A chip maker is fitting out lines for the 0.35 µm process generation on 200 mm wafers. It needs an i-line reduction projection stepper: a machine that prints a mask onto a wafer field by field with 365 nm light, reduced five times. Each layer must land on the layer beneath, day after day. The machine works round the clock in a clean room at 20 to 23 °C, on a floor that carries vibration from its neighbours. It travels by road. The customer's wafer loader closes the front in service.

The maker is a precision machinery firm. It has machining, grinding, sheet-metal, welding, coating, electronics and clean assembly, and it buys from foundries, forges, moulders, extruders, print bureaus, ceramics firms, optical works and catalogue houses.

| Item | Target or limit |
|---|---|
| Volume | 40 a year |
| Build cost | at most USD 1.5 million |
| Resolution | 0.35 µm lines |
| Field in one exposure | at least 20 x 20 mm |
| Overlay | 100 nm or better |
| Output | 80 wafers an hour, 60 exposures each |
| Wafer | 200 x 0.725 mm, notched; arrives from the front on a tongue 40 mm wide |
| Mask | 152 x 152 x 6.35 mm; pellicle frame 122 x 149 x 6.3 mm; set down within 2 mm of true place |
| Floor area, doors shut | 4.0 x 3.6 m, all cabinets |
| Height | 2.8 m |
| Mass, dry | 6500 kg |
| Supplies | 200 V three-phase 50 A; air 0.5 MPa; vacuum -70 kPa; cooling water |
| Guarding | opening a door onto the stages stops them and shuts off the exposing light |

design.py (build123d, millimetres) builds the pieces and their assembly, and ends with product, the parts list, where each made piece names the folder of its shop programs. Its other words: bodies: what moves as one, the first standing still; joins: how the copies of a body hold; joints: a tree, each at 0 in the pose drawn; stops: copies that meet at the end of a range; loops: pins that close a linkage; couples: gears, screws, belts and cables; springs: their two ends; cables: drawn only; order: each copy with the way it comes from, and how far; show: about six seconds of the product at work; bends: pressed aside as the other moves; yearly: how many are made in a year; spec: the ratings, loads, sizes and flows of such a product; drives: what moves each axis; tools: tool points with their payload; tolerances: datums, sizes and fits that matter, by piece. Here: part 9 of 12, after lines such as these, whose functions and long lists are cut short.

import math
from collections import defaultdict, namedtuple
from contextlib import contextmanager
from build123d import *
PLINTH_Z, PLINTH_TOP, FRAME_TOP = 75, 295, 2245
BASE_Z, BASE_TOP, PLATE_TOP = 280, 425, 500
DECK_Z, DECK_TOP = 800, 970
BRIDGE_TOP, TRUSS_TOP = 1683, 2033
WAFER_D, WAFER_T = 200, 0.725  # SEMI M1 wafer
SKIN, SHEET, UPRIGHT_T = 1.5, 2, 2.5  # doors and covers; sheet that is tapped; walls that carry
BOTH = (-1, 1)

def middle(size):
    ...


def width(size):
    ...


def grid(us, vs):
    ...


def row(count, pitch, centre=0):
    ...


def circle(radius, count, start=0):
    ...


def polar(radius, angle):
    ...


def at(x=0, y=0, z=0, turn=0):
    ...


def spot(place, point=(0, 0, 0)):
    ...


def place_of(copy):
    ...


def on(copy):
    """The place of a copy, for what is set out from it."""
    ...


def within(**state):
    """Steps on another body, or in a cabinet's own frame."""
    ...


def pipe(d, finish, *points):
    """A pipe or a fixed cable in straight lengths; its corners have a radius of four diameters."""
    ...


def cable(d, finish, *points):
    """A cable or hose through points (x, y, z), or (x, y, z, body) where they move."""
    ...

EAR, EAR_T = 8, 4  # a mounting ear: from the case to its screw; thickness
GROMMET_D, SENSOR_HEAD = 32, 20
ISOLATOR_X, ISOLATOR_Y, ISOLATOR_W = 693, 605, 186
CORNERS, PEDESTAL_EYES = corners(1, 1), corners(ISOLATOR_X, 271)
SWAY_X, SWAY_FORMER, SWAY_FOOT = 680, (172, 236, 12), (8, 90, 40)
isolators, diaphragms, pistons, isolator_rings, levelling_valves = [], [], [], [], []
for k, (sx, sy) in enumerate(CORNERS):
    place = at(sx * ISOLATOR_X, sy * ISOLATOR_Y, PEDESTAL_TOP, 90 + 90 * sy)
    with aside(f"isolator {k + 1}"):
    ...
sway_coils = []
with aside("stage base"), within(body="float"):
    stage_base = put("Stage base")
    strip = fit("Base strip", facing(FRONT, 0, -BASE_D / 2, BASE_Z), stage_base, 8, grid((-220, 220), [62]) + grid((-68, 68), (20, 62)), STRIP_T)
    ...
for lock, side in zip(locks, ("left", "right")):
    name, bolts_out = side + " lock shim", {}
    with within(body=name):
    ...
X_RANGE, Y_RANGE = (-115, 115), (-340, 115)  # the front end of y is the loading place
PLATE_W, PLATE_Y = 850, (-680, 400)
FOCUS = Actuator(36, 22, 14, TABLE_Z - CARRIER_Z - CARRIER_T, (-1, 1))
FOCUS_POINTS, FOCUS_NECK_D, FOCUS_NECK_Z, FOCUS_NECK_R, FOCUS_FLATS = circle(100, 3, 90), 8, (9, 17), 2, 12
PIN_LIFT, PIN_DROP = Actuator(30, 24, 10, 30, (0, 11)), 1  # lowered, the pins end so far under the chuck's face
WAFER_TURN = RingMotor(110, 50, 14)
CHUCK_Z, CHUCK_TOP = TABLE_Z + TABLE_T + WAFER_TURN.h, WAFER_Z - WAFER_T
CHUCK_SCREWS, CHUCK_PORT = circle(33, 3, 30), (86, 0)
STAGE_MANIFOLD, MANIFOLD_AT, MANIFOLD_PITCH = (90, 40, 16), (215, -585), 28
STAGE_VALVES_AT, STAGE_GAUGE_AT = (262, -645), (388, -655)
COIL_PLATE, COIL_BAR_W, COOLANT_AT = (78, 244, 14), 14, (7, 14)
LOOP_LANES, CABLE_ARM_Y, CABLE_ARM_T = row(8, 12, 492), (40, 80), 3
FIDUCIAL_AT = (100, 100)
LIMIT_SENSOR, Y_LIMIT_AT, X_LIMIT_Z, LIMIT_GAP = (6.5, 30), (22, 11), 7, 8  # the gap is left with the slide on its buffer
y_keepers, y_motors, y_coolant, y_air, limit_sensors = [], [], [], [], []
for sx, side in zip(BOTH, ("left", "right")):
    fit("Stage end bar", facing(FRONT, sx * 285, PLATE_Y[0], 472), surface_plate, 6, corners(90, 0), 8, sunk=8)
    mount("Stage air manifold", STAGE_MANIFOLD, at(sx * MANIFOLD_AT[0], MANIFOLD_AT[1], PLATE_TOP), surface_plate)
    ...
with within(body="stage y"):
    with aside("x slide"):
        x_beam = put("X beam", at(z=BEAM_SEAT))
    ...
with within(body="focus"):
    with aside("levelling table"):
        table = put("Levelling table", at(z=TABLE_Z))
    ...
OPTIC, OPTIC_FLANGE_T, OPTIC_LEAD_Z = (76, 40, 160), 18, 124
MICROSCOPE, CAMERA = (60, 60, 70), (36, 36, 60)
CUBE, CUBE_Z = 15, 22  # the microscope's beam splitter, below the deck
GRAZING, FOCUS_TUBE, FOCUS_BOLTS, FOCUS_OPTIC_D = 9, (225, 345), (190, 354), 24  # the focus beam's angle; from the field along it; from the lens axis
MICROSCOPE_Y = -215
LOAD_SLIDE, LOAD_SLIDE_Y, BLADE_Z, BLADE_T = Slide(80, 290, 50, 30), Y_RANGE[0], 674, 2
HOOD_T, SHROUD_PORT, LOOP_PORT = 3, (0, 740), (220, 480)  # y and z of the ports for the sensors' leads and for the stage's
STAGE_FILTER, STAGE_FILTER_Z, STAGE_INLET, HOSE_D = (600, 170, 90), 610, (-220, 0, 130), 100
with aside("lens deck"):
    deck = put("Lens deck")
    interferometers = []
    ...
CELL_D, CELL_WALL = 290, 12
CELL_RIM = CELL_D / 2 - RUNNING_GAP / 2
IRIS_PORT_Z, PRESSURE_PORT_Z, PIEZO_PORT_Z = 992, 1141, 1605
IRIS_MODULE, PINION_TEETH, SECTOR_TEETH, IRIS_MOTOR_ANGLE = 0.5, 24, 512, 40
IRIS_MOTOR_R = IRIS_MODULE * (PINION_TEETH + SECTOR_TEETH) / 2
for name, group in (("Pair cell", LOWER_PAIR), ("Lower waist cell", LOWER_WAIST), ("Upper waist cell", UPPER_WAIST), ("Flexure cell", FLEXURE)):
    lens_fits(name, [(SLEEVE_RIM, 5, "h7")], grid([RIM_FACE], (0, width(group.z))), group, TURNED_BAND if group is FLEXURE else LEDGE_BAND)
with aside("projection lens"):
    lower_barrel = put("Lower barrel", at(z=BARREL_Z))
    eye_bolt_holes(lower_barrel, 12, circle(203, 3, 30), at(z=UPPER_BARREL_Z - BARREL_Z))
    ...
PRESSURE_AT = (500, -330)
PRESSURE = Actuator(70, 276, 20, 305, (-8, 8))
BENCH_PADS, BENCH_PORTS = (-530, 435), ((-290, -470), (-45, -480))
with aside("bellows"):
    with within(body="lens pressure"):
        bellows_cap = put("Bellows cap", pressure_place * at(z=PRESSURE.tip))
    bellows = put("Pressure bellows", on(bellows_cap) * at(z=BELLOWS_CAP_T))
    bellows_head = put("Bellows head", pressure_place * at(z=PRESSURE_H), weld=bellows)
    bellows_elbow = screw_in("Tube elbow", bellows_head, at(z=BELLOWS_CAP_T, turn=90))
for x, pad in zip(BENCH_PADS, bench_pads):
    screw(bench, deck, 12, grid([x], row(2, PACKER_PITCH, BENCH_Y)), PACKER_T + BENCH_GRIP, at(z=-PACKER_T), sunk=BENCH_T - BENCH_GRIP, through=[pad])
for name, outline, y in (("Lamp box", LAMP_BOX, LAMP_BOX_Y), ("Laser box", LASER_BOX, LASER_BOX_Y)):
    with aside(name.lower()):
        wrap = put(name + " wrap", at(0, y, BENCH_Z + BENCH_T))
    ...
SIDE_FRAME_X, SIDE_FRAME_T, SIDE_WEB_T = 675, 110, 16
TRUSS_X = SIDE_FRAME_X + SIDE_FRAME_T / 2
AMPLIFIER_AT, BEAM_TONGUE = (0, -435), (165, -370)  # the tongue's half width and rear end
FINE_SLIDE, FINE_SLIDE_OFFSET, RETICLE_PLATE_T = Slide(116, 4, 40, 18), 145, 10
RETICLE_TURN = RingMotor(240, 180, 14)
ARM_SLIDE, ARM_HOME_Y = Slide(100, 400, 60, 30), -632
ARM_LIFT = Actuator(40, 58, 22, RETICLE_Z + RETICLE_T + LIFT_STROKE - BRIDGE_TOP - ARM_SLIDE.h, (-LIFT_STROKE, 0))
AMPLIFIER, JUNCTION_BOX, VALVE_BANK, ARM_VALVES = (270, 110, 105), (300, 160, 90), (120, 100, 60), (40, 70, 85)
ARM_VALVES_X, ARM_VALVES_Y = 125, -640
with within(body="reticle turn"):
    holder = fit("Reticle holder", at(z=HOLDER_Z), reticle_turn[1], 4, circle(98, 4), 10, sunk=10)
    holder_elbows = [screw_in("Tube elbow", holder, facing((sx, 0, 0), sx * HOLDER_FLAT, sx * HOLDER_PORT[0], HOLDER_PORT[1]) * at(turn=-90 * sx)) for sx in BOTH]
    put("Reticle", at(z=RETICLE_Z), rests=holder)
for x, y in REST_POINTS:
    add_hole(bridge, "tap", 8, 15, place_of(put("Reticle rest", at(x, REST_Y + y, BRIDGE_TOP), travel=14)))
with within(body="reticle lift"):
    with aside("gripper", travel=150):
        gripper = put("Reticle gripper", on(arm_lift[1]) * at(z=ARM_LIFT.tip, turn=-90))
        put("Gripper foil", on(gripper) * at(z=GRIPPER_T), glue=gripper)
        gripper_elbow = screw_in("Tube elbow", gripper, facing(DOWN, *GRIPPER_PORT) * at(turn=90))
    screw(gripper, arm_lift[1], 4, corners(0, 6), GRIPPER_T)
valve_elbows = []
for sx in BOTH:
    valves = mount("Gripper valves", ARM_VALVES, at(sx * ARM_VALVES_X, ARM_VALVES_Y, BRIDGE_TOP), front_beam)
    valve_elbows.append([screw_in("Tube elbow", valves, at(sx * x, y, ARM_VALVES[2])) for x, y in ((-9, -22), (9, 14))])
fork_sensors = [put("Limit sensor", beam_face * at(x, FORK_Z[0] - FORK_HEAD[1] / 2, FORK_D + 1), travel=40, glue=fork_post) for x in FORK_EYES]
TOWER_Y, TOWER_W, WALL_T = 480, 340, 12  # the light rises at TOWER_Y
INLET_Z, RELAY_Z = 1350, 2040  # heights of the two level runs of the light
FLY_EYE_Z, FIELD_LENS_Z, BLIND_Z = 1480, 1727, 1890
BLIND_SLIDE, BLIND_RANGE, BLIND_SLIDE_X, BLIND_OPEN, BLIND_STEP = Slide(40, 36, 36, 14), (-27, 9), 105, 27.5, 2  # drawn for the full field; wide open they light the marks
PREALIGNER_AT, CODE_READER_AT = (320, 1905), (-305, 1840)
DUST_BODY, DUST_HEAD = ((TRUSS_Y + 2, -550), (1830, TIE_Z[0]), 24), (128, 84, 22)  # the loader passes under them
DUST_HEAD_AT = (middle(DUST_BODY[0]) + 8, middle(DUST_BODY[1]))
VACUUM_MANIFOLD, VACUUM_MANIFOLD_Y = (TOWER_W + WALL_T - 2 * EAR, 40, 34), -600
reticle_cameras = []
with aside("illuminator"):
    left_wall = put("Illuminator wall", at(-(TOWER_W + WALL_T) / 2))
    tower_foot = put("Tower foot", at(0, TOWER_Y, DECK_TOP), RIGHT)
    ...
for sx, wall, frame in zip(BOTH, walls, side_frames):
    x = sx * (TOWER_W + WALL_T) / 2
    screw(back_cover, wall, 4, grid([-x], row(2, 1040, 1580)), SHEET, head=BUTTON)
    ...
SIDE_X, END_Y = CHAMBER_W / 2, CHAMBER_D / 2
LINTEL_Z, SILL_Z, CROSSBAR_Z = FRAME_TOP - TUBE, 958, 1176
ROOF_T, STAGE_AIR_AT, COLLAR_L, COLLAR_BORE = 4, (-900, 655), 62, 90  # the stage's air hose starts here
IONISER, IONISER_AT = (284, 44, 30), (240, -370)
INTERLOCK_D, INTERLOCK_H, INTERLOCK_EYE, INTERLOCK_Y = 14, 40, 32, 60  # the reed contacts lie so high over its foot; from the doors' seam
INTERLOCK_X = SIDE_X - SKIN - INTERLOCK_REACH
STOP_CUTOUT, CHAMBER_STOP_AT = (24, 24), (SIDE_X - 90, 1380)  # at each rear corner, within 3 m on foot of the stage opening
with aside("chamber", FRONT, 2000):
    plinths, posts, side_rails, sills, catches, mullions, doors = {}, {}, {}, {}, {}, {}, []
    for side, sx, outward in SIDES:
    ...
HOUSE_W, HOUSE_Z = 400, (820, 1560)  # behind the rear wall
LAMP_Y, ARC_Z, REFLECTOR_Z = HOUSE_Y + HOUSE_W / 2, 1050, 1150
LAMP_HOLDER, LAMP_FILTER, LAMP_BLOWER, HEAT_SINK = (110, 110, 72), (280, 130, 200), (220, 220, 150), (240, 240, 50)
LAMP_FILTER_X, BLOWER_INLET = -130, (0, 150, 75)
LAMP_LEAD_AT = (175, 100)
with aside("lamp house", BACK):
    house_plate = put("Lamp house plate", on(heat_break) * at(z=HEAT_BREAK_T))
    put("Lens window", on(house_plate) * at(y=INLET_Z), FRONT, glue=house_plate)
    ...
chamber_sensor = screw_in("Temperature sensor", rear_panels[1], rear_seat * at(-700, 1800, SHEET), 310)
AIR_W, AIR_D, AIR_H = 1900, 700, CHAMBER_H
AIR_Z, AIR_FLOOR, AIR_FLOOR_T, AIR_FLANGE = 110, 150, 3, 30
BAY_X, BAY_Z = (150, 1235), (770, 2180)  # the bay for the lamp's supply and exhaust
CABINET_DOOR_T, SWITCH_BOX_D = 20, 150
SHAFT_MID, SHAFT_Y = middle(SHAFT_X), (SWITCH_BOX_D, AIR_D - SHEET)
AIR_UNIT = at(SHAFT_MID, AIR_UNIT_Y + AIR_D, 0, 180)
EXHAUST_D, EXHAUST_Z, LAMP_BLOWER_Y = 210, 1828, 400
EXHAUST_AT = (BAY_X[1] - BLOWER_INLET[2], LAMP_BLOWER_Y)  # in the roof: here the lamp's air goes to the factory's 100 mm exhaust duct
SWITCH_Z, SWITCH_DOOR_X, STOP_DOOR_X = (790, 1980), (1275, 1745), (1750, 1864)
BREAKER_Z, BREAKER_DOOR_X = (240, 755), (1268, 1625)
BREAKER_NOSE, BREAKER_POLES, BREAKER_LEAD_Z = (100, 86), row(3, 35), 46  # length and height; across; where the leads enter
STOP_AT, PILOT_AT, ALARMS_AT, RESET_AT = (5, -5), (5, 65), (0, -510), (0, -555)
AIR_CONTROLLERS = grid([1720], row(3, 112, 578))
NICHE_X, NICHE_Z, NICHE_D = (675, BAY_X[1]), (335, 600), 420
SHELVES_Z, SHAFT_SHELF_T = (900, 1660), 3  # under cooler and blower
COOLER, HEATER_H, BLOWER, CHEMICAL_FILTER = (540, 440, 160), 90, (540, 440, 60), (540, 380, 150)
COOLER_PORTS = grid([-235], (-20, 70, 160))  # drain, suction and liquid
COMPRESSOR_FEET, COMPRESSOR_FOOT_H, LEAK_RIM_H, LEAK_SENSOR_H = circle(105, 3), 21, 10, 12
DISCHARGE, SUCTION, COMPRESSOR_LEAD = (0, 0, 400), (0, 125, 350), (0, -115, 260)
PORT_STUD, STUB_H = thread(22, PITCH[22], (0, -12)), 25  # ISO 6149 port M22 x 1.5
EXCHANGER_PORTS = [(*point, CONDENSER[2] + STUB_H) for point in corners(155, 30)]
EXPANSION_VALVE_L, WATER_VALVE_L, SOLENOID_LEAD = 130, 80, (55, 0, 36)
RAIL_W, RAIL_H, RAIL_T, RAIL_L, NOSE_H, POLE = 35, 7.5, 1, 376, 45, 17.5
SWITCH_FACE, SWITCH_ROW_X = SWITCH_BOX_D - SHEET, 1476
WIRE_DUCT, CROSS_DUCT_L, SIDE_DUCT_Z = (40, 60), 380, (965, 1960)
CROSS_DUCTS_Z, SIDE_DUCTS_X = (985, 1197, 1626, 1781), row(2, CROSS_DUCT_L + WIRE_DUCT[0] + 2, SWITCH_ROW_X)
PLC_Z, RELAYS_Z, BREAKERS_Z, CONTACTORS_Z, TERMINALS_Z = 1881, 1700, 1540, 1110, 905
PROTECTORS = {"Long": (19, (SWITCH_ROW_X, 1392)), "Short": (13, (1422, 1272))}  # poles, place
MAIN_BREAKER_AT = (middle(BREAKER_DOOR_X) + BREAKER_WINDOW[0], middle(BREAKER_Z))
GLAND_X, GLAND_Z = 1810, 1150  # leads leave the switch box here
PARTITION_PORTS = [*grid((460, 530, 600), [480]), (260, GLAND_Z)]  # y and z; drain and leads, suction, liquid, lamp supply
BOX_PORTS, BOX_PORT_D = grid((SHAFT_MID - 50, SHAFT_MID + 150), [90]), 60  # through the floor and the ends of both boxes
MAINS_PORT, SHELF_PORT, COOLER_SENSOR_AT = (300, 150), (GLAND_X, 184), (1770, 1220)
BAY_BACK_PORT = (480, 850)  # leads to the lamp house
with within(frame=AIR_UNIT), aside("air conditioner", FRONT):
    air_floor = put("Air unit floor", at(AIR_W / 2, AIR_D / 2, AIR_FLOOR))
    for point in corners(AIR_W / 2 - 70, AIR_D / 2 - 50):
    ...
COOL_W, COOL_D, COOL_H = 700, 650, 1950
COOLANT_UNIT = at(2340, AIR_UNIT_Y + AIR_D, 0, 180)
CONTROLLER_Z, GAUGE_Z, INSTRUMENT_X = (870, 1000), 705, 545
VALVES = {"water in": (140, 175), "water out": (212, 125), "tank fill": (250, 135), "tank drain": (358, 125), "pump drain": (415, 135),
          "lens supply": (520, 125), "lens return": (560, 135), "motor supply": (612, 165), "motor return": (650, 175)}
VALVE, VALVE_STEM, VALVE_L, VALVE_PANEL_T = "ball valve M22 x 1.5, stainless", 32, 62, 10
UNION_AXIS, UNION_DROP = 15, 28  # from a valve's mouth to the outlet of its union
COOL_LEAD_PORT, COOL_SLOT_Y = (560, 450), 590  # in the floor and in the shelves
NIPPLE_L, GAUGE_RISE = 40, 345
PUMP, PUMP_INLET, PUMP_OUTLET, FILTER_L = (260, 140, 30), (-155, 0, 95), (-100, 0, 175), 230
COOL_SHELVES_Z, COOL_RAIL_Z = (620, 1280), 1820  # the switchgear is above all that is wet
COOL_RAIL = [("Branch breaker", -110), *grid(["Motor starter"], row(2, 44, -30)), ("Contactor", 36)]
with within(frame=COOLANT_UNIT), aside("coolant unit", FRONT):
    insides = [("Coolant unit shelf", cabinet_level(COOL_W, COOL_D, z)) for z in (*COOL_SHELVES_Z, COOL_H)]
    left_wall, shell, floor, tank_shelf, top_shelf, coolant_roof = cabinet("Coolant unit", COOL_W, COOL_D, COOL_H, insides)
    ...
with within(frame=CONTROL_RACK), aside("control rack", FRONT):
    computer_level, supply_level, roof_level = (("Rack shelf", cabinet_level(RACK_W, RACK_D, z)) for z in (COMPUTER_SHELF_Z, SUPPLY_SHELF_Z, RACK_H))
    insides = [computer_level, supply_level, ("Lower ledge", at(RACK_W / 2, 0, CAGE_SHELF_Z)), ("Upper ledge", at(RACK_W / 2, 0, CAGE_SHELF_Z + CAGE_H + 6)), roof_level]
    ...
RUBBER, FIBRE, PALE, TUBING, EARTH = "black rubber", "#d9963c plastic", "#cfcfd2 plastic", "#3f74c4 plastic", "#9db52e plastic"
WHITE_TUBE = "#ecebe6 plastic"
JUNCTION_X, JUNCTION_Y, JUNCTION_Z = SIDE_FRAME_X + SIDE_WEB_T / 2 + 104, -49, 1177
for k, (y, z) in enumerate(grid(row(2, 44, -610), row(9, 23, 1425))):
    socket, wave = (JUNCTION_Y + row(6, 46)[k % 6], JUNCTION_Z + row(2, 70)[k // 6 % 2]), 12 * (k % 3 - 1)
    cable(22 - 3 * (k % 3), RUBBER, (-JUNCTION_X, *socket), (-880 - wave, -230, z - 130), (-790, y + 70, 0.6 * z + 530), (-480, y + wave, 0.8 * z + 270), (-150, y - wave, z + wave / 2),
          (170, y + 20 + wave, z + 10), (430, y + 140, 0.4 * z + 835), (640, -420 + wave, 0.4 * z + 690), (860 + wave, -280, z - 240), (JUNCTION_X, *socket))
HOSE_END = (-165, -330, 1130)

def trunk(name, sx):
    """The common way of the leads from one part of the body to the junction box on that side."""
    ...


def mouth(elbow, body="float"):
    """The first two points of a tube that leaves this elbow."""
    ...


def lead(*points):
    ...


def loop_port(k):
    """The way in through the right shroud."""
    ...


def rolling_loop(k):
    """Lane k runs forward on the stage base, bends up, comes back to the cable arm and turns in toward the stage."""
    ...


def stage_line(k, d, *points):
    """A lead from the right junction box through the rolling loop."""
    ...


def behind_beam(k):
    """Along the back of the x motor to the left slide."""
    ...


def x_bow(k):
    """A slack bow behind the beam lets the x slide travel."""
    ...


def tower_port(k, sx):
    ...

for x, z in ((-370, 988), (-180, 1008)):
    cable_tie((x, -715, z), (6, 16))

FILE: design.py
# Coolant: four hoses lie on the floor from the unit to the service panel. The lens jacket hangs on the twin hose.
for k, name in enumerate(("motor return", "motor supply", "lens return", "lens supply")):
    (u, v), lane = VALVES[name], 24 * k
    y = CABINET_DOOR_T - VALVE_PANEL_T - VALVE_L - UNION_AXIS
    under = [spot(COOLANT_UNIT, point) for point in ((u, y, v - UNION_DROP), (u, y, 12), (540 - lane, 60, 12), (540 - lane, 690 + lane, 12))]
    pipe(18, RUBBER, *under, (1560 + lane, under[-1][1], 12), (1420 + lane, 800, 12), (1200, 470, 500 + 22 * k), (1000, 460, 520 + 22 * k))
# In series: left y motor, x motor, right y motor.
for k in range(2):
    lane = 4 + k
    onward = [(400, 120, 622, "stage y"), (375, 0, 622, "stage y"), (358, -95, 618, "stage y")] if k == 0 else [*behind_beam(2), (-335, 0, 605, "stage y"), (-345, -95, 615, "stage y")]
    cable(6, RUBBER, (1000, 460, 520 + 22 * k), (760, 260, 500), *loop_port(lane), (LOOP_LANES[lane] + 5, 150, BASE_TOP + 20), *rolling_loop(lane), *onward, *mouth(y_coolant[1 - k][0], "stage y")[::-1])
    cable(6, TUBING, (1000, 460, 564 + 22 * k), (860, 440, 340), (820, 420, 130), (0, 420 + 10 * k, 120), (-820, 420, 130), (-980, 500, 330))
    bow = [((2 * k - 1) * x, y, z, body) for x, y, z, body in ((335, 200, 625, "stage y"), (285, 300, 620, "stage y"), (205, 265, 618, "stage x"), (160, 140, 616, "stage x"))]
    cable(6, TUBING, *mouth(y_coolant[k][1], "stage y"), *bow, *mouth(x_coolant[1 - k], "stage x")[::-1])
cable(6, TUBING, HOSE_END, (-130, -230, 1240), *mouth(jacket_elbows[0])[::-1])
cable(6, TUBING, HOSE_END, (-220, -180, 1200), (-230, 60, 1440), (-130, 176, 1535), *mouth(jacket_elbows[1])[::-1])
# Factory air to the regulator and on to the valve bank; factory vacuum to the valve bank.
cable(10, RUBBER, (1000, 420, 600), (900, -150, 1000), (900, -380, 1500), (860, -420, 1760), (790, -450, 1790), (760, -495, 1790))
cable(8, RUBBER, (760, -565, 1790), (760, -615, 1795), (765, -630, 1835), (765, -629, 1880))
cable(8, RUBBER, (1000, 400, 600), (920, -150, 1000), (920, -390, 1500), (880, -420, 1850), (790, -470, 1925), (765, -520, 1930))
# Vacuum from the valve bank over the truss to the manifold, and down to two valve blocks: the left one serves the gripper, the right one the holder.
MANIFOLD_END, MANIFOLD_BACK = (VACUUM_MANIFOLD[0] / 2, VACUUM_MANIFOLD_Y), VACUUM_MANIFOLD_Y + VACUUM_MANIFOLD[1] / 2
for k, sx in enumerate(BOTH):
    x, z = sx * ARM_VALVES_X, TRUSS_TOP + 18 + 8 * k
    cable(6, FIBRE, (765, -538 + 8 * k, 1994), (740, -535 + 8 * k, 2070 + 12 * k), (600, -560, 2075), (400, -600, 2060 + 14 * k), (230, VACUUM_MANIFOLD_Y, z), (*MANIFOLD_END, z))
    cable(6, FIBRE, (x, MANIFOLD_BACK, TRUSS_TOP + 18), (x, -530, 2020), (x + sx * 9, -535, 1860), *mouth(valve_elbows[k][1])[::-1])
# The gripper's tube stands in a loop that pays out the arm's stroke.
cable(6, WHITE_TUBE, *mouth(valve_elbows[0][0]), (-112, -590, 1810), (-110, -570, 1880), (-108, -480, 1895), (-106, -440, 1845),
      (-105, -500, 1795, "reticle arm"), (-70, -560, 1780, "reticle arm"), *mouth(gripper_elbow, "reticle lift")[::-1])
HOLDER_TEE = (200, 130, 1765)
cable(6, WHITE_TUBE, *mouth(valve_elbows[1][0]), (114, -570, 1770), (130, -500, 1750), (135, -300, 1738), (150, -205, 1734), (215, -160, 1734), (225, 60, 1745), HOLDER_TEE)
cable(6, TUBING, HOLDER_TEE, (130, 125, 1762), *mouth(holder_elbows[1], "reticle turn")[::-1])
cable(6, TUBING, HOLDER_TEE, (100, 165, 1765), (-80, 155, 1765), (-122, 70, 1762), *mouth(holder_elbows[0], "reticle turn")[::-1])
# Air from the valve bank to the four levelling valves and the right stage manifold; vacuum round the surface plate to the left one.
PLATE_EDGE = PLATE_W / 2 + 7


def along_plate(sx, port, k):
    """From a port of a stage manifold, the inner one being -1, back along the edge of the surface plate."""
    x, y, z = MANIFOLD_AT[0] + port * MANIFOLD_PITCH, MANIFOLD_AT[1], BASE_TOP + 4 + 8 * k
    return [(sx * x, y, 530), (sx * (x + 16), y + 4, 544), (sx * 330, y + 8, 512 + 8 * k), (sx * 400, y + 12, 508 + 8 * k), (sx * PLATE_EDGE, y + 30, 496 + 8 * k),
            *[(sx * PLATE_EDGE, y, z + rise) for y, rise in ((-520, 35), (-400, 4), (-300, 0), (60, 0))]]


def round_plate(port, k):
    z, back = BASE_TOP + 4 + 8 * k, PLATE_Y[1] + 45
    return [*along_plate(-1, port, k), (-PLATE_EDGE - 10, 370, z), (-380, back, z), (380, back, z), (LOOP_LANES[0], 370, z)]


for k in range(6):
    sway = 7 * (k - 2)
    down = [(765, -622 + 14 * k, 1994), (790, -624 + 14 * k, 2060 + sway), (820 + sway, -430, 1960), (765, -280 + sway, 1600), (835, -340 + sway, 1050), (830, -340 + sway, 760)]
    if k < len(levelling_valves):
        (sx, sy), inlet = CORNERS[k], [spot(place_of(levelling_valves[k]), (x, 80, 13)) for x in (70, 30)]
        across = [(835, sy * 200, 420), (820, sy * 200, 130), (600, sy * 200, 125), (-600, sy * 200, 125), (-820, sy * 200, 130), (-830, sy * 200, 380)] if sx < 0 else []
        cable(6, FIBRE, *down, *across, (inlet[0][0], sy * 400, 430), *inlet)
    elif k == len(levelling_valves):
        cable(6, FIBRE, *down, (760, 60, 540), *loop_port(8), (470, 150, 470), *along_plate(1, 1, 1)[::-1])
    else:
        cable(6, FIBRE, *down, (780, 120, 540), *loop_port(0), (490, 290, 455), *round_plate(1, 1)[::-1])

# Stage: vacuum, three motor leads, the table's multicore and air take the rolling loop, beside the two coolant tubes.
TABLE_LEADS, AIR_TEE = (170, 110, 610, "stage x"), (385, 184, 606, "stage y")
cable(4, RUBBER, *round_plate(0, 0), *rolling_loop(0), *x_bow(3), (172, 60, 630, "stage x"), (165, 0, 650, "focus"), (125, -25, 649, "focus"),
      (CHUCK_PORT[0] + 6, -5, CHUCK_Z - 9, "wafer turn"), (*CHUCK_PORT, CHUCK_Z, "wafer turn"))
stage_line(1, 8, (390, 150, 606, "stage y"), (352, 112, 598, "stage y"), (349, 100, 585, "stage y"))
stage_line(2, 8, *behind_beam(0), (-347, 112, 598, "stage y"), (-349, 100, 585, "stage y"))
stage_line(3, 8, *x_bow(0), (160, 90, 592, "stage x"), (140, 73, 582, "stage x"), (COIL_PLATE[1] / 2, 73, 580, "stage x"))
stage_line(6, 8, *x_bow(2), TABLE_LEADS)
cable(6, RUBBER, *along_plate(1, 0, 0), (450, 130, 455), (515, 135, 460), *rolling_loop(7), AIR_TEE)
cable(6, TUBING, AIR_TEE, (315, 110, 604, "stage y"), (318, -30, 602, "stage y"), (312, -65, 595, "stage y"), *mouth(y_air[1], "stage y")[::-1])
cable(6, TUBING, AIR_TEE, *behind_beam(1)[1:], (-320, -30, 600, "stage y"), (-312, -65, 595, "stage y"), *mouth(y_air[0], "stage y")[::-1])
cable(6, TUBING, AIR_TEE, (335, 90, 612, "stage y"), (320, -140, 606, "stage y"), (230, -250, 590, "stage y"), (130, -190, 580, "stage x"), (95, -90, 578, "stage x"), *mouth(x_air, "stage x")[::-1])
for sy, sensor in zip(BOTH, limit_sensors):
    x, y, z = spot(place_of(sensor), (0, 0, -LIMIT_SENSOR[1]))
    cable(3, RUBBER, (x, y, z), (x, y + sy * 20, z), (x, y + sy * 34, z), (x + 10, y + sy * 42, z), (x + 50, y + sy * 42, z), (PLATE_EDGE - 14, y + sy * 40, 515),
          (PLATE_EDGE, y + sy * 25, 502), (PLATE_EDGE + 3, y - sy * 10, 480), (PLATE_EDGE + 4, y - sy * 30, 472), (PLATE_EDGE + 4, LOOP_PORT[0] + sy * 35, 470), (PLATE_EDGE + 8, LOOP_PORT[0] + sy * 5, 470), *loop_port(7)[::-1], *trunk("loop", 1))
for sx in BOTH:  # valves: a tube to the manifold; their leads, with those of vacuum switch and accelerometer, rise past the edge of the plate
    (x, y), (gauge_x, gauge_y) = STAGE_VALVES_AT, STAGE_GAUGE_AT
    if sx < 0:
        cable(4, WHITE_TUBE, (9 - gauge_x, gauge_y, 514), (-335, y - 4, 522), (-x - 39, y, 506))
    cable(4, WHITE_TUBE, (sx * (x - 39), y, 506), (sx * 200, y + 8, 524), (sx * 195, y + 26, 520), (sx * 200, MANIFOLD_AT[1] - 20, 508))
    for start in ((sx * x, y + 16, 518), (sx * gauge_x, gauge_y + 14, 530)):
        cable(3, RUBBER, start, (sx * 395, -610, 508), (sx * 432, -540, 560), (sx * 432, -460, 680), (sx * 490, -400, 720), (sx * 490, -280, 725), (sx * 440, -90, 740), *trunk("stage", sx))
for sensor in limit_sensors[2:]:
    x, y, z = spot(place_of(sensor), (0, 0, -LIMIT_SENSOR[1]))
    cable(3, RUBBER, *[(*point, "stage y") for point in ((x, y, z), (1.03 * x, y, z + 9), (1.15 * x, 50, 586), (math.copysign(349, x), 95, 585))])
cable(3, RUBBER, (FIDUCIAL_AT[0] + 18, FIDUCIAL_AT[1], 646, "focus"), (135, 85, 647, "focus"), (150, 66, 647, "focus"), (180, 60, 640, "focus"), TABLE_LEADS)
for x, y in FOCUS_POINTS:
    lead((x, y + math.copysign(FOCUS.d / 2, -y), 610, "stage x"), (x + 20, 45, 610, "stage x"), (165, 60, 610, "stage x"), TABLE_LEADS)
lead((0, PIN_LIFT.d / 2, 608, "focus"), (40, 40, 608, "stage x"), (165, 60, 610, "stage x"), TABLE_LEADS)
lead((WAFER_TURN.d / 2, 0, 648, "focus"), (130, 20, 648, "focus"), (180, 50, 640, "focus"), TABLE_LEADS)
# Sensors under the deck.
for k, interferometer in enumerate(interferometers):
    for u, finish, d in ((-8, RUBBER, 5), (8, FIBRE, 3)):
        start = [spot(place_of(interferometer), (u, y, OPTIC_LEAD_Z)) for y in (-OPTIC[1] / 2, -OPTIC[1])]
        start += [(-120, 440, 700), (-330, 330, 720), (-460, 150, 700)] * (k == 2)
        to_laser = [(-780, -330, 1050), (-480, -305, 985), (BENCH_PORTS[1][0] - 20, -400, 978), (*BENCH_PORTS[1], 980), (*BENCH_PORTS[1], 1025), (-45, -530 - 20 * k, 1050), (-15, -550 - 20 * k, 1050)]
        cable(d, finish, *start, *(trunk("stage", -1)[:4] + to_laser if finish == FIBRE else trunk("stage", -1)))
lead((14.5, MICROSCOPE_Y - 50, 770), (300, -200, 750), (440, -90, 740), *trunk("stage", 1))
cable(5, FIBRE, (MICROSCOPE[0] / 2, MICROSCOPE_Y, DECK_Z - CUBE_Z - CUBE / 2), (65, MICROSCOPE_Y - 10, 765), (45, -262, 750), (-45, -262, 755), (-200, -140, 760), (-440, -100, 740),
      *trunk("stage", -1)[:4], (-780, -330, 1050), (-480, -400, 990), (*BENCH_PORTS[0], 980), (*BENCH_PORTS[0], 1025), (-345, -520, 1080))
for sx, end, accelerometer in zip(BOTH, focus_ends, accelerometers):
    lead(*[spot(place_of(end), (0, 0, width(FOCUS_TUBE) + z)) for z in (0, 15)], (sx * 366, 65, 735), (sx * 440, 85, 735), *trunk("stage", sx))
    lead(*[spot(place_of(accelerometer), (0, 0, z)) for z in (48, 90)], *(trunk("deck", sx) if sx < 0 else [(SIDE_FRAME_X, 349, 1177), *trunk("side", sx)]))
cable(6, RUBBER, (MANIFOLD_PITCH - MANIFOLD_AT[0], MANIFOLD_AT[1], 530), (-215, -600, 548), (-340, -600, 530), (-412, -580, 565), (-420, -560, 640), (-410, -520, 765), (-200, -518, 785), (40, -518, 785),
      (330, -470, 760, "load arm"), (410, -390, 760, "load arm"), *mouth(load_vacuum, "load arm")[::-1])
lead((330, LOAD_SLIDE_Y + 25, 790), (380, -300, 780), (440, -90, 740), *trunk("stage", 1))
for x, y in circle(WAFER_D / 2, 3, -90):
    round_microscope = [(-55, -265, 770)] * (x < -1) + [(-15, -298, 768), (30, -290, 768), (55, -260, 768)] * (x < 1)
    lead((x, y + Y_RANGE[0] + 18, 770), *round_microscope, (100, -250, 768), (300, -245, 760), (440, -90, 740), *trunk("stage", 1))
# Both sides of the body.
for sx, camera, sway_coil in zip(BOTH, reticle_cameras, sway_coils):
    lead(*[(*spot(place_of(sway_coil), (14, 60, z)), "float") for z in (SWAY_FORMER[2] / 2, 70)], (sx * 760, 0, 470), (sx * 850, 0, 860), *trunk("side", sx))
    socket = [(sx * (AMPLIFIER[0] / 2 + out), AMPLIFIER_AT[1], 1610) for out in (45, 0)]
    lead(*socket[::-1], (sx * 400, -440, 1520), (sx * 585, -410, 1350), *trunk("deck", sx))
    lead((sx * ARM_VALVES_X, -605, 1720), (sx * 140, -545, 1694), (sx * 195, -510, 1688), (sx * 205, -470, 1640), *socket)
    lead((sx * PREALIGNER_AT[0], -605, 1820), (sx * 320, -520, 1730), (sx * 260, -460, 1630), *socket)
    lead((sx * 72, sx * FINE_SLIDE_OFFSET, 1692), (sx * 220, sx * FINE_SLIDE_OFFSET, 1694), *trunk("reticle", sx))
    lead((sx * 165, 0, 1718, "reticle x"), *trunk("reticle", sx))
    lead(*[spot(place_of(camera), (0, 0, z)) for z in (34, 60)], *trunk("reticle", sx))
    for sy in BOTH:
        lead((sx * ISOLATOR_X, sy * (ISOLATOR_Y - ISOLATOR_W / 2 - 26), 400), (sx * 740, sy * 300, 450), (sx * 820, sy * 90, 520), (sx * 850, sy * 60, 860), *trunk("side", sx))
        lead(*[(sx * x, sy * y, z, "frame") for x, y, z in ((665, 660, 977), (630, 640, 990), (650, 582, 1010), (760, 575, 1030), (830, 330, 1100))], *trunk("side", sx))
        lead((sx * INTERLOCK_X, sy * INTERLOCK_Y, LINTEL_Z - INTERLOCK_H), (sx * 1010, sy * 40, 2090), (sx * 900, 0, 1600), *trunk("side", sx))
# Lens, alignment boxes, reticle arm and sensor board.
LENS_LEADS = (([(*polar(IRIS_MOTOR_R, angle), IRIS_PORT_Z) for angle in (IRIS_MOTOR_ANGLE - 3, 20)], [(250, 0, IRIS_PORT_Z), (310, 0, 1060)]),
              ([(*polar(122, angle), PIEZO_PORT_Z) for angle in range(270, 0, -30)], [(250, 0, 1500)]))  # inside and outside
for fitting, (inside, outside) in zip(lead_throughs, LENS_LEADS):
    z = spot(place_of(fitting))[2]
    lead(*[spot(place_of(fitting), (0, 0, out)) for out in (12, 40)], *outside, (380, 0, 1130), (560, -180, 1120), *trunk("deck", 1))
    cable(2, RUBBER, *inside, (*polar(128, 6), z), (CELL_RIM - CELL_WALL, 0, z))
lead((PRESSURE_AT[0] + PRESSURE.d / 2, PRESSURE_AT[1], 1100), *trunk("deck", 1))
cable(6, TUBING, *mouth(bellows_elbow), (425, -315, 1405), (410, -150, 1340), (350, -100, 1240), (230, -100, PRESSURE_PORT_Z + 5), *mouth(lens_elbow)[::-1])
for (x, y), start in zip(BENCH_PORTS, ((-345, -490, 1060), (-15, -510, 1060))):
    lead(start, (x, y, 1025), (x, y, 990), (x, y + 25, 977), (x - 20, -390, 980), (-480, -330, 1050), *trunk("deck", -1))
ARM_LEADS = [(120, -470, 1692), (195, -460, 1688), (200, -440, 1635), (AMPLIFIER[0] / 2, AMPLIFIER_AT[1], 1625)]
lead((ARM_SLIDE.w / 2, -500, 1695), *ARM_LEADS)
for sx, fork_sensor in zip(BOTH, fork_sensors):
    socket = [(sx * x, y, z) for x, y, z in ARM_LEADS]
    cable(3, WHITE_TUBE, *[spot(place_of(fork_sensor), (0, 0, -LIMIT_SENSOR[1] - out)) for out in (0, 15)], (sx * 88, -650, 1700), (sx * 90, -560, 1690), *socket)
    lead(*[(sx * (DUST_BODY[2] / 2 + DUST_HEAD[2] + out), DUST_HEAD_AT[0], DUST_HEAD_AT[1] + 24) for out in (5, 30)], (sx * 100, -520, 1880), (sx * 112, -490, 1740), *socket)
lead((CODE_READER_AT[0], -605, CODE_READER_AT[1]), (-330, -545, 1760), (-340, -540, 1660), (-330, -600, 1658), (-290, -640, 1650), (-130, -640, 1650), (-120, -590, 1655), (-190, -500, 1630), (-AMPLIFIER[0] / 2, AMPLIFIER_AT[1], 1600))
lead((0, MANIFOLD_BACK, TRUSS_TOP + 18), (60, -520, 2000), (140, -490, 1850), (110, -490, 1730), *ARM_LEADS)
lead(*[(x, y, z, "reticle arm") for x, y, z in ((ARM_LIFT.d / 2, ARM_HOME_Y, 1750), (50, -625, 1762), (70, -590, 1788), (105, -540, 1788))], (115, -380, 1740), (115, -350, 1705), (115, -400, 1692), *ARM_LEADS)
lead((RETICLE_TURN.d / 2, 0, 1746, "reticle y"), (200, 0, 1752), *trunk("reticle", 1))
lead((697, JUNCTION_Y, 1470), (770, JUNCTION_Y, 1430), *trunk("side", 1))
lead(spot(place_of(front_switch), (0, 0, INTERLOCK_H)), (980, -600, 2110), (1010, -40, 2060), (900, 0, 1600), *trunk("side", 1))
for start in ((TRUSS_X + VALVE_BANK[2], -560, 1910), (TRUSS_X + VALVE_BANK[2] - 2, -545, 1855)):
    lead(start, (830, start[1] + 60, start[2] - 20), (790, -200, 1700), (740, JUNCTION_Y, 1655), (697, JUNCTION_Y, 1650))
for sx, ioniser in zip(BOTH, ionisers):
    x, y, z = spot(place_of(ioniser), (100, 0, 20))
    lead((x + sx * IONISER[1] / 2, y, z), (sx * 330, y + 10, z - 10), (sx * 520, y + 40, 2115), (sx * 900, -80, 2105), (sx * 1010, -40, 2050), (sx * 900, 0, 1600), *trunk("side", sx))
# Illuminator and lamp house.
lead((86, 565, INLET_Z), *tower_port(0, 1))
lead((86, TOWER_Y, 1455), *tower_port(0, 1))
lead((-46, TOWER_Y + 46, BLIND_Z - 25), (-120, TOWER_Y + 50, 1830), *tower_port(1, -1))
for u, v in circle(BLIND_SLIDE_X + 50, 4):
    lead((u, TOWER_Y + v, BLIND_Z + 20), (1.04 * u, TOWER_Y + 1.04 * v, BLIND_Z + 35), *[(math.copysign(120, v), TOWER_Y + v, BLIND_Z + 35)] * (abs(v) > 1), *tower_port(2, 1 if u + v > 0 else -1))
# Light hoses join the floating body to the chamber's roof and to the lamp's blower.
cable(HOSE_D, PALE, *[spot(place_of(stage_filter), (*STAGE_INLET[:2], STAGE_INLET[2] + out)) for out in (0, 50)], (-895, 270, 770), (-925, 400, 1150), (-915, 560, 1700),
      *[(*STAGE_AIR_AT, FRAME_TOP - COLLAR_L - out) for out in (100, 0)])
cable(HOSE_D, PALE, *[(0, LAMP_Y, HOUSE_Z[1] - WALL_T + COLLAR_L + out) for out in (0, 50)], (130, 1080, 1810), *[spot(place_of(lamp_blower), (0, y, BLOWER_INLET[2])) for y in (480, 300, BLOWER_INLET[1])])
LAMP_LEAD = [*[spot(at(y=LAMP_Y), (*LAMP_LEAD_AT, z)) for z in (870, 826, 760)], (400, 1150, 620), (1086, 1480, 850), (1086, 1640, 850), (1086, 1835, 850)]
cable(12, RUBBER, (30, LAMP_Y, HOUSE_Z[0] - EAR_T), (40, LAMP_Y + 10, 740), (220, 1050, 560), *LAMP_LEAD[3:])
cable(8, RUBBER, (0, LAMP_Y, ARC_Z + 165), (90, LAMP_Y + 90, 1230), (155, LAMP_Y + 155, 1170), (155, LAMP_Y + 155, 1100), *LAMP_LEAD)
lead((120, LAMP_Y + 60, 1502), (160, LAMP_Y + 155, 1400), (155, LAMP_Y + 155, 1170), (155, LAMP_Y + 155, 1100), *LAMP_LEAD)
lead(spot(place_of(lamp_interlock), (0, 0, INTERLOCK_H)), (100, LAMP_Y + 160, 900), *LAMP_LEAD)
for sx in BOTH:  # the stop loop: from each button to its junction box, and from the right one to the air conditioner
    x, z = sx * CHAMBER_STOP_AT[0], CHAMBER_STOP_AT[1]
    lead((x, END_Y + SHEET - 40, z), (x, END_Y - 80, z), (sx * 1010, 500, z), (sx * 980, 250, 1330), *trunk("side", sx))
STOP_LOOP = [(BAY_BACK_PORT[0], AIR_D + 120, BAY_BACK_PORT[1] + 18), (BAY_BACK_PORT[0], AIR_D - 100, BAY_BACK_PORT[1] + 18)]
lead(*trunk("side", 1)[::-1], (910, 270, 1050), (980, 660, 600), (1110, 680, 600), (1130, 900, 560), (1090, 1250, 760), *[spot(AIR_UNIT, point) for point in STOP_LOOP])
cable(12, RUBBER, (-800, -712, 290), (-797, -728, 150), (-805, -725, 95), (-785, -725, 75))  # earth strap, to be bolted to the floor
lead(*[(*spot(place_of(chamber_sensor), (0, 0, z)), "frame") for z in (SENSOR_HEAD, 50)], (690, 830, 1600, "frame"), (560, 960, 800, "frame"), *LAMP_LEAD[3:])

COPPER, BRAID, PIPING = "copper", "#6b5444 plastic", "stainless steel"
RED_WIRE, GREY_WIRE, WHITE_WIRE, CREAM_WIRE = "#a3282c plastic", "#7d7f84 plastic", "white plastic", "#cfc8b0 plastic"


def outlet(copy, rise):
    return spot(on(copy), (0, 0, rise))


def coil(centre, radii, start, turns, pitch, axis="Y"):
    """Points of a coil about that axis, eight to a turn; positive turns run clockwise from the start angle."""
    steps = [(*polar(1, start - math.copysign(45, turns) * k), k * pitch / 8) for k in range(round(8 * abs(turns)) + 1)]
    offsets = [(u * radii[0], w, v * radii[1]) if axis == "Y" else (u * radii[0], v * radii[1], w) for u, v, w in steps]
    return [tuple(Vector(centre) + Vector(offset)) for offset in offsets]


def over(z, start, *places):
    """From a port straight up or down to this level, and there from place to place; the last may be a port again."""
    return [start, *[(*place[:2], z) for place in (start, *places)], *[place for place in places[-1:] if len(place) == 3]]


def refrigerator_ports(compressor, condenser, water_valve):
    ports = dict(zip(("discharge", "suction", "lead"), (spot(on(compressor), point) for point in (DISCHARGE, SUCTION, COMPRESSOR_LEAD))))
    ports |= dict(zip(("water out", "gas in"), (spot(on(condenser), point) for point in EXCHANGER_PORTS)))
    return ports | {"water in": outlet(water_valve, WATER_VALVE_L), "liquid": spot(on(condenser), EXCHANGER_PORTS[3])}

def comb(finish, slots, z, rise, duct_z):
    """Wires from a row of terminals into these slots of a cross duct."""
    edge = duct_z + math.copysign(WIRE_DUCT[0] / 2 + 5, z - duct_z)
    for x in row(17, 20, SWITCH_ROW_X)[slots]:
        cable(4, finish, (x + 5, SWITCH_FACE - rise, z), (x + 2, SWITCH_FACE - rise - 6, (z + edge) / 2), (x, SWITCH_FACE - 42, edge), (x, SWITCH_FACE - 36, duct_z))


with within(frame=AIR_UNIT):
    ports = refrigerator_ports(*air_refrigerator)
    drain, suction = [spot(on(cooler), (*point, -STUB_H)) for point in COOLER_PORTS[:2]]
    (drain_y, level), (suction_y, _), (liquid_y, _), (lamp_y, _) = PARTITION_PORTS
    (left_x, port_y), (right_x, _) = BOX_PORTS
    # Refrigerant.
    pipe(10, COPPER, *over(670, ports["discharge"], ports["gas in"]))
    pipe(10, COPPER, *over(590, ports["liquid"], (1130, liquid_y)), (1130, liquid_y, level), (drain[0], liquid_y, level), outlet(air_expansion, EXPANSION_VALVE_L))
    pipe(16, COPPER, suction, (suction[0], suction_y, level), (1160, suction_y, level), *over(620, ports["suction"], (1160, suction_y))[::-1])
    # Water hoses, drain hose and mains lead leave by the cable window; their ends are stowed in the niche.
    pipe(10, RUBBER, drain, (drain[0], drain_y + 5, level), (1180, drain_y + 5, level), (1180, 465, 200), (640, 465, 200))
    starts = [[(640, 465, 200), (600, 400, 195), (570, 200, 185)], [(MAINS_PORT[0] + 70, MAINS_PORT[1], 115), (*MAINS_PORT, AIR_FLOOR)]]
    starts += [[ports[name], (*ports[name][:2], z - 50), (ports[name][0] - 70, 530, z), (610, 470, z - 30), (560, 230, 330)] for name, z in (("water out", 480), ("water in", 560))]
    for k, start in enumerate(starts):
        out, up = 32 * (k % 2), 28 * (k // 2)
        window = [(x + out, y, 185 + up) for x, y in ((190, 110), (130, 30), (118, -30))]
        front = [(x, -70 - out, z + up) for x, z in ((85, 290), (230, 375), (455, 425), (660, 395), (855, 365), (1080, 400))]
        niche = coil((middle(NICHE_X), 200, 365 + 2 * up), (235 - out, 165 - out), 0, -0.5 - k // 2, 110 * (k // 2), "Z")
        cable(22 if up else 32, BRAID if up else RUBBER, *start, *window, *front, (1180 - out, 0, 410 + up), *niche)
    pipe(32, RUBBER, starts[1][0], (left_x - 150, port_y, 115), (left_x - 40, port_y, 115), (left_x, port_y, 155), (left_x, port_y, 330))
    for u in BREAKER_POLES:  # three phases through the main breaker to the terminal row
        x, z = MAIN_BREAKER_AT
        cable(8, RUBBER, (left_x, port_y, 330), *[(x + u, SWITCH_FACE - BREAKER_LEAD_Z, z - v) for v in (115, 95, 62)])
        cable(8, RUBBER, *[(x + u, SWITCH_FACE - BREAKER_LEAD_Z, z + v) for v in (62, 95, 115)], (left_x + u / 4, port_y, 730), (left_x + u / 4, port_y, 810), (1320 + u / 2, 100, 840), (1320 + u / 2, 122, 875))
    cable(8, EARTH, (left_x, port_y, 330), (1460, 100, 360), (1440, SWITCH_FACE, 370))
    # Terminal row to lamp supply, heater and blower, to the compressor, and over the floor to the rack.
    loads = ([(GLAND_X, lamp_y, GLAND_Z), (1000, lamp_y, GLAND_Z), (800, lamp_y, 840), (680, lamp_y, 840)],
             [(GLAND_X, 285, GLAND_Z), (1740, 285, 1200), (1740, 285, SHELVES_Z[0] + COOLER[2] + HEATER_H)],
             [(*SHELF_PORT, GLAND_Z), (*SHELF_PORT, 2020), (GLAND_X, middle(SHAFT_Y), 2020), (SHAFT_MID + 80, middle(SHAFT_Y), 2020)])
    for k, (load, (u, v)) in enumerate(zip(loads, circle(5, 3))):
        pipe(8, RUBBER, *over(812 + 9 * k, (1420 + 30 * k, 120, 875), (GLAND_X + u, 100)), (GLAND_X + u, 100, GLAND_Z + v), *load)
    pipe(10, RUBBER, *over(845, (1520, 120, 875), (right_x, 106)), (right_x, 106, middle(BREAKER_Z)), (GLAND_X, 106, middle(BREAKER_Z)), (GLAND_X, drain_y - 5, level + 15),
         (1300, drain_y - 5, level), (1150, drain_y - 5, level), (650, 440, 420), (600, 220, 420), (ports["lead"][0], 220, 420), ports["lead"])
    cable(HOSE_D, PALE, spot(on(lamp_blower), (BLOWER_INLET[1], 0, BLOWER_INLET[2])), (*EXHAUST_AT, AIR_H - SHEET - COLLAR_L))  # from the lamp's blower to the roof
    # The lamp's blower branches off the lamp supply's feed; leak sensor and water valve follow the compressor's lead to the terminal row.
    pipe(6, RUBBER, (1200, lamp_y, GLAND_Z), (1200, lamp_y, EXHAUST_Z), (1200, LAMP_BLOWER_Y - LAMP_BLOWER[1] / 2, EXHAUST_Z))
    solenoid = spot(on(air_refrigerator[2]), SOLENOID_LEAD)
    for start in ([outlet(air_leak_sensor, LEAK_SENSOR_H)], [solenoid, (1100, *solenoid[1:])]):
        pipe(3, GREY_WIRE, *start, (*start[-1][:2], level + 7), (1170, drain_y, level + 7), (1300, drain_y, level + 7), (GLAND_X, drain_y, level + 25), (GLAND_X, 98, level + 25), (right_x, 98, level + 25),
             *over(838, (1540, 120, 875), (right_x, 98))[::-1])
    pipe(3, GREY_WIRE, *over(850, outlet(switch_interlock, INTERLOCK_H), (1580, 120, 875)))
    pipe(3, GREY_WIRE, *over(725, outlet(breaker_interlock, INTERLOCK_H), (1340, port_y + 15), (left_x - 18, port_y + 15)), *over(830, (1400, 120, 875), (left_x - 18, port_y + 15))[::-1])
    RACK_FEED = [spot(AIR_UNIT, point) for point in (*over(856, (1560, 120, 875), (right_x - 16, 100)), (right_x - 16, 100, 10), (right_x - 16, 460, 10), (300, 460, 10), (300, 880, 10))]
    pipe(5, RUBBER, STOP_LOOP[1], (STOP_LOOP[1][0], 520, STOP_LOOP[1][2]), (900, 520, STOP_LOOP[1][2]), (1050, lamp_y, GLAND_Z + 6), (GLAND_X, lamp_y, GLAND_Z + 6),
         (GLAND_X, 92, GLAND_Z + 6), *over(862, (1600, 120, 875), (GLAND_X, 92))[::-1])
    # Door lamps and buttons, the door's earth, controllers and sensor.
    for (u, v), depth in ((STOP_AT, 40), (PILOT_AT, 30), (ALARMS_AT, 30), (RESET_AT, 30)):
        x, z = middle(STOP_DOOR_X) + u, middle(SWITCH_Z) + v
        cable(6, RUBBER, (x, depth, z, "stop door"), (x + 20, depth + 25, z, "stop door"), (1850, 90, z + 50), (1760, 112, max(z + 60, 1000)), (SIDE_DUCTS_X[1] + 20, 112, max(z + 60, 1000)))
    cable(4, EARTH, (1830, SKIN, 1000, "stop door"), (1825, 45, 1050), (1840, 90, 1020), (1850, 105, 950), (1850, SWITCH_FACE, 920))
    for k, (x, z) in enumerate(AIR_CONTROLLERS):
        pipe(5, GREY_WIRE, (x + 6 * k, 80, z), (x + 6 * k, 96, z), *over(830, (1600 + 15 * k, 120, 875), (x + 6 * k, 96))[::-1])
    lead(outlet(cooler_sensor, SENSOR_HEAD), outlet(cooler_sensor, 45), (SIDE_DUCTS_X[1] + 20, 112, COOLER_SENSOR_AT[1]))
    # The rows are wired through the ducts.
    comb(RED_WIRE, slice(1, 12), PLC_Z - 42, 58, CROSS_DUCTS_Z[3])
    comb(RED_WIRE, slice(1, 16), RELAYS_Z + 26, 30, CROSS_DUCTS_Z[3])
    comb(RED_WIRE, slice(1, 16), RELAYS_Z - 26, 30, CROSS_DUCTS_Z[2])
    comb(RUBBER, slice(0, 16, 3), BREAKERS_Z + 45, 44, CROSS_DUCTS_Z[2])
    comb(RED_WIRE, slice(0, 13), CONTACTORS_Z + 33, 56, CROSS_DUCTS_Z[1])
    comb(RED_WIRE, slice(0, 6), CONTACTORS_Z - 90, 46, CROSS_DUCTS_Z[0])
    comb(WHITE_WIRE, slice(7, 17), CONTACTORS_Z - 33, 56, CROSS_DUCTS_Z[0])
    comb(RUBBER, slice(0, 17), TERMINALS_Z + 30, 30, CROSS_DUCTS_Z[0])
    for x in row(14, 20, SWITCH_ROW_X):
        cable(4, RED_WIRE, (x, SWITCH_FACE - 58, PLC_Z + 42), (x + 5, SWITCH_FACE - 62, PLC_Z + 62), (x + 30, 118, PLC_Z + 87))
    pipe(12, WHITE_WIRE, (SWITCH_ROW_X - 100, 118, PLC_Z + 87), (SIDE_DUCTS_X[1], 118, PLC_Z + 87), (SIDE_DUCTS_X[1], 118, PLC_Z + 70))
    for poles, (x, z) in PROTECTORS.values():
        for v in (-43, 43):
            pipe(6, RUBBER, (x + poles * POLE / 2, 118, z + v), (SIDE_DUCTS_X[0] + 20, 118, z + v))
    # Spare lengths of the links to the body lie coiled in the switch box and hang in the bay.
    cable(6, GREY_WIRE, (1645, 120, 875), (1660, 90, 860), *coil((1630, 70, 880), (62, 72), -45, 3, -8))
    cable(5, EARTH, (1490, 120, 875), (1490, 95, 860), *coil((1500, 65, 825), (45, 24), 90, 2, -8))
    hank = [(BAY_X[0] + 12 + y, 210 + x, z) for x, y, z in coil((0, 0, 1920), (62, 58), 135, -3.125, 7)]
    tail = [(BAY_X[0] + 12 + y, 180 + x, z) for x, y, z in coil((0, 0, 1150), (45, 48), 90, 1.5, 7)]
    cable(7, GREY_WIRE, (BAY_X[0], 176, 2070), (BAY_X[0] + 10, 176, 2030), *hank, (BAY_X[0] + 12, 172, 1750), (BAY_X[0] + 12, 176, 1300), *tail, (BAY_X[0] + 20, 189, 1070))

with within(frame=COOLANT_UNIT):
    ports = refrigerator_ports(*coolant_refrigerator)
    gas_out, cold_out, _, warm_in = [spot(on(evaporator), point) for point in EXCHANGER_PORTS]
    lanes = dict(zip(("suction", "supply", "return", "mains", "compressor", "pump", "heater", "warm", "liquid"), grid(row(9, 31, COOL_W / 2), [COOL_SLOT_Y])))
    tails = {name: [(u, y, v) for y in (110 + 25 * ("return" in name) + 50 * ("water" in name), CABINET_DOOR_T - VALVE_PANEL_T + NIPPLE_L)] for name, (u, v) in VALVES.items()}
    # Refrigerant, and the condenser's water.
    pipe(10, COPPER, *over(535, ports["discharge"], ports["gas in"]))
    pipe(10, COPPER, *over(520, ports["liquid"], lanes["liquid"]), *over(1680, outlet(coolant_expansion, EXPANSION_VALVE_L), lanes["liquid"])[::-1])
    pipe(16, COPPER, *over(1650, gas_out, lanes["suction"]), (*lanes["suction"], 560), ports["suction"])
    for name, z in (("water in", 470), ("water out", 400)):
        pipe(16, PIPING, *over(z, ports[name], tails[name][0]), tails[name][1])
    # Coolant: the lens's and the motors' lines branch behind the valves.
    foot, inlet = outlet(tank_outlet, NIPPLE_L), spot(on(pump), PUMP_INLET)
    pipe(16, PIPING, foot, (inlet[0] - 40, *foot[1:]), (inlet[0], foot[1] + 10, inlet[2]), inlet)
    pipe(16, PIPING, *over(1170, spot(on(pump) * at(z=FILTER_L), PUMP_OUTLET), lanes["warm"]), *over(1620, warm_in, lanes["warm"])[::-1])
    for way, start, z in (("supply", cold_out, 1580), ("return", outlet(tank_fittings["Hose nipple"], NIPPLE_L), 1240)):
        lens, motor = tails["lens " + way], tails["motor " + way]
        pipe(16, PIPING, *over(z, start, lanes[way]), *over(570, lens[0], lanes[way])[::-1], lens[1])
        pipe(16, PIPING, *over(280, motor[0], lens[0][:2])[::-1], motor[1])
    pipe(10, PIPING, (foot[0] + 15, *foot[1:]), *over(645, (*lanes["warm"], 110), (445, 260))[::-1], (640, COOL_SLOT_Y, 110), (640, 150, 110), (tails["tank drain"][0][0], 150, 110), tails["tank drain"][1])
    pipe(10, PIPING, (*tails["lens supply"][0][:2], 240), (*tails["pump drain"][0][:2], 240), *tails["pump drain"])
    pipe(10, PIPING, (*tails["lens return"][0][:2], 210), (tails["tank fill"][0][0], tails["lens return"][0][1], 210), (tails["tank fill"][0][0], tails["lens return"][0][1], VALVES["tank fill"][1]), tails["tank fill"][1])
    for x, way in zip(row(2, 84, INSTRUMENT_X), ("supply", "return")):
        pipe(4, TUBING, (x, CABINET_DOOR_T + 30, GAUGE_Z), (x, 110, GAUGE_Z), (440, 130, 760), (440, 500, 760), (*lanes[way], 760))
    # The supply lead leaves through the floor, and hangs coiled on the lower handles with its earth wire.
    (breaker_x, *feeders_x), rail_y, rail_z = [COOL_W / 2 + x for _, x in COOL_RAIL], COOL_D - 36, COOL_RAIL_Z
    pipe(20, RUBBER, *over(1920, (breaker_x, rail_y, rail_z + 45), (120, rail_y)), (120, 630, 1450), (310, 630, 1450), (*lanes["mains"], 1330), *over(200, (*COOL_LEAD_PORT, 40), (480, COOL_SLOT_Y), lanes["mains"])[::-1], (590, 20, 35))
    cable(20, RUBBER, (590, 20, 35), (630, -130, 40), (620, -165, 120), (480, -150, 160), *coil((380, -85, 475), (270, 255), -135, 1.125, 30))
    cable(20, RUBBER, *coil((380, -51, 475), (270, 255), 180, 0.75, 25), (335, -40, 225))
    cable(6, EARTH, (335, -40, 225), (240, -40, 310), (190, -35, 480), (215, -35, 630), (284, -35, 725))
    ends = {"compressor": over(350, (*lanes["compressor"], 600), (350, 350), (285, 350))[1:], "pump": over(880, spot(on(pump), (45, 0, 185)), lanes["pump"])[::-1],
            "heater": over(1230, outlet(tank_fittings["Tank heater"], 60), lanes["heater"])[::-1]}
    for x, drop, (name, end) in zip(feeders_x, (90, 90, 40), ends.items()):
        pipe(8, RUBBER, *over(1600, (x, rail_y, rail_z - drop), lanes[name]), *end)
    # The controllers' loom gathers sensor, level switch, coils and expansion valve.
    loom = (640, 150)
    pipe(8, GREY_WIRE, *over(1200, (*loom, CONTROLLER_Z[0]), (430, COOL_SLOT_Y - 15)), *over(1520, (feeders_x[2] + 12, rail_y, rail_z - 40), (430, COOL_SLOT_Y - 15))[::-1])
    for x, z in grid(row(2, 112, INSTRUMENT_X), CONTROLLER_Z):
        pipe(5, GREY_WIRE, (x, CABINET_DOOR_T + 80, z), (x, loom[1], z), (*loom, z))
    for start in (spot(on(level_gauge), (0, 140, 24)), outlet(tank_fittings["Temperature sensor"], SENSOR_HEAD)):
        pipe(4, GREY_WIRE, *over(1212, start, (*loom, 1160)))
    # Leak sensor, water valve and the top doors' interlocks join it.
    solenoid = spot(on(coolant_refrigerator[2]), SOLENOID_LEAD)
    for start in ([outlet(coolant_leak_sensor, LEAK_SENSOR_H)], [solenoid, (loom[0], *solenoid[1:])]):
        pipe(3, GREY_WIRE, *start[:-1], *over(550, start[-1], (430, COOL_SLOT_Y - 15, 1200)))
    for switch in coolant_interlocks.values():
        pipe(3, GREY_WIRE, *over(1720, outlet(switch, INTERLOCK_H), (430, COOL_SLOT_Y - 15, 1520)))
    pipe(4, GREY_WIRE, *[spot(on(coolant_expansion), point) for point in ((30, 0, 32), (60, 0, 32), (60, 130, 32))], (430, COOL_SLOT_Y - 15, 1490))
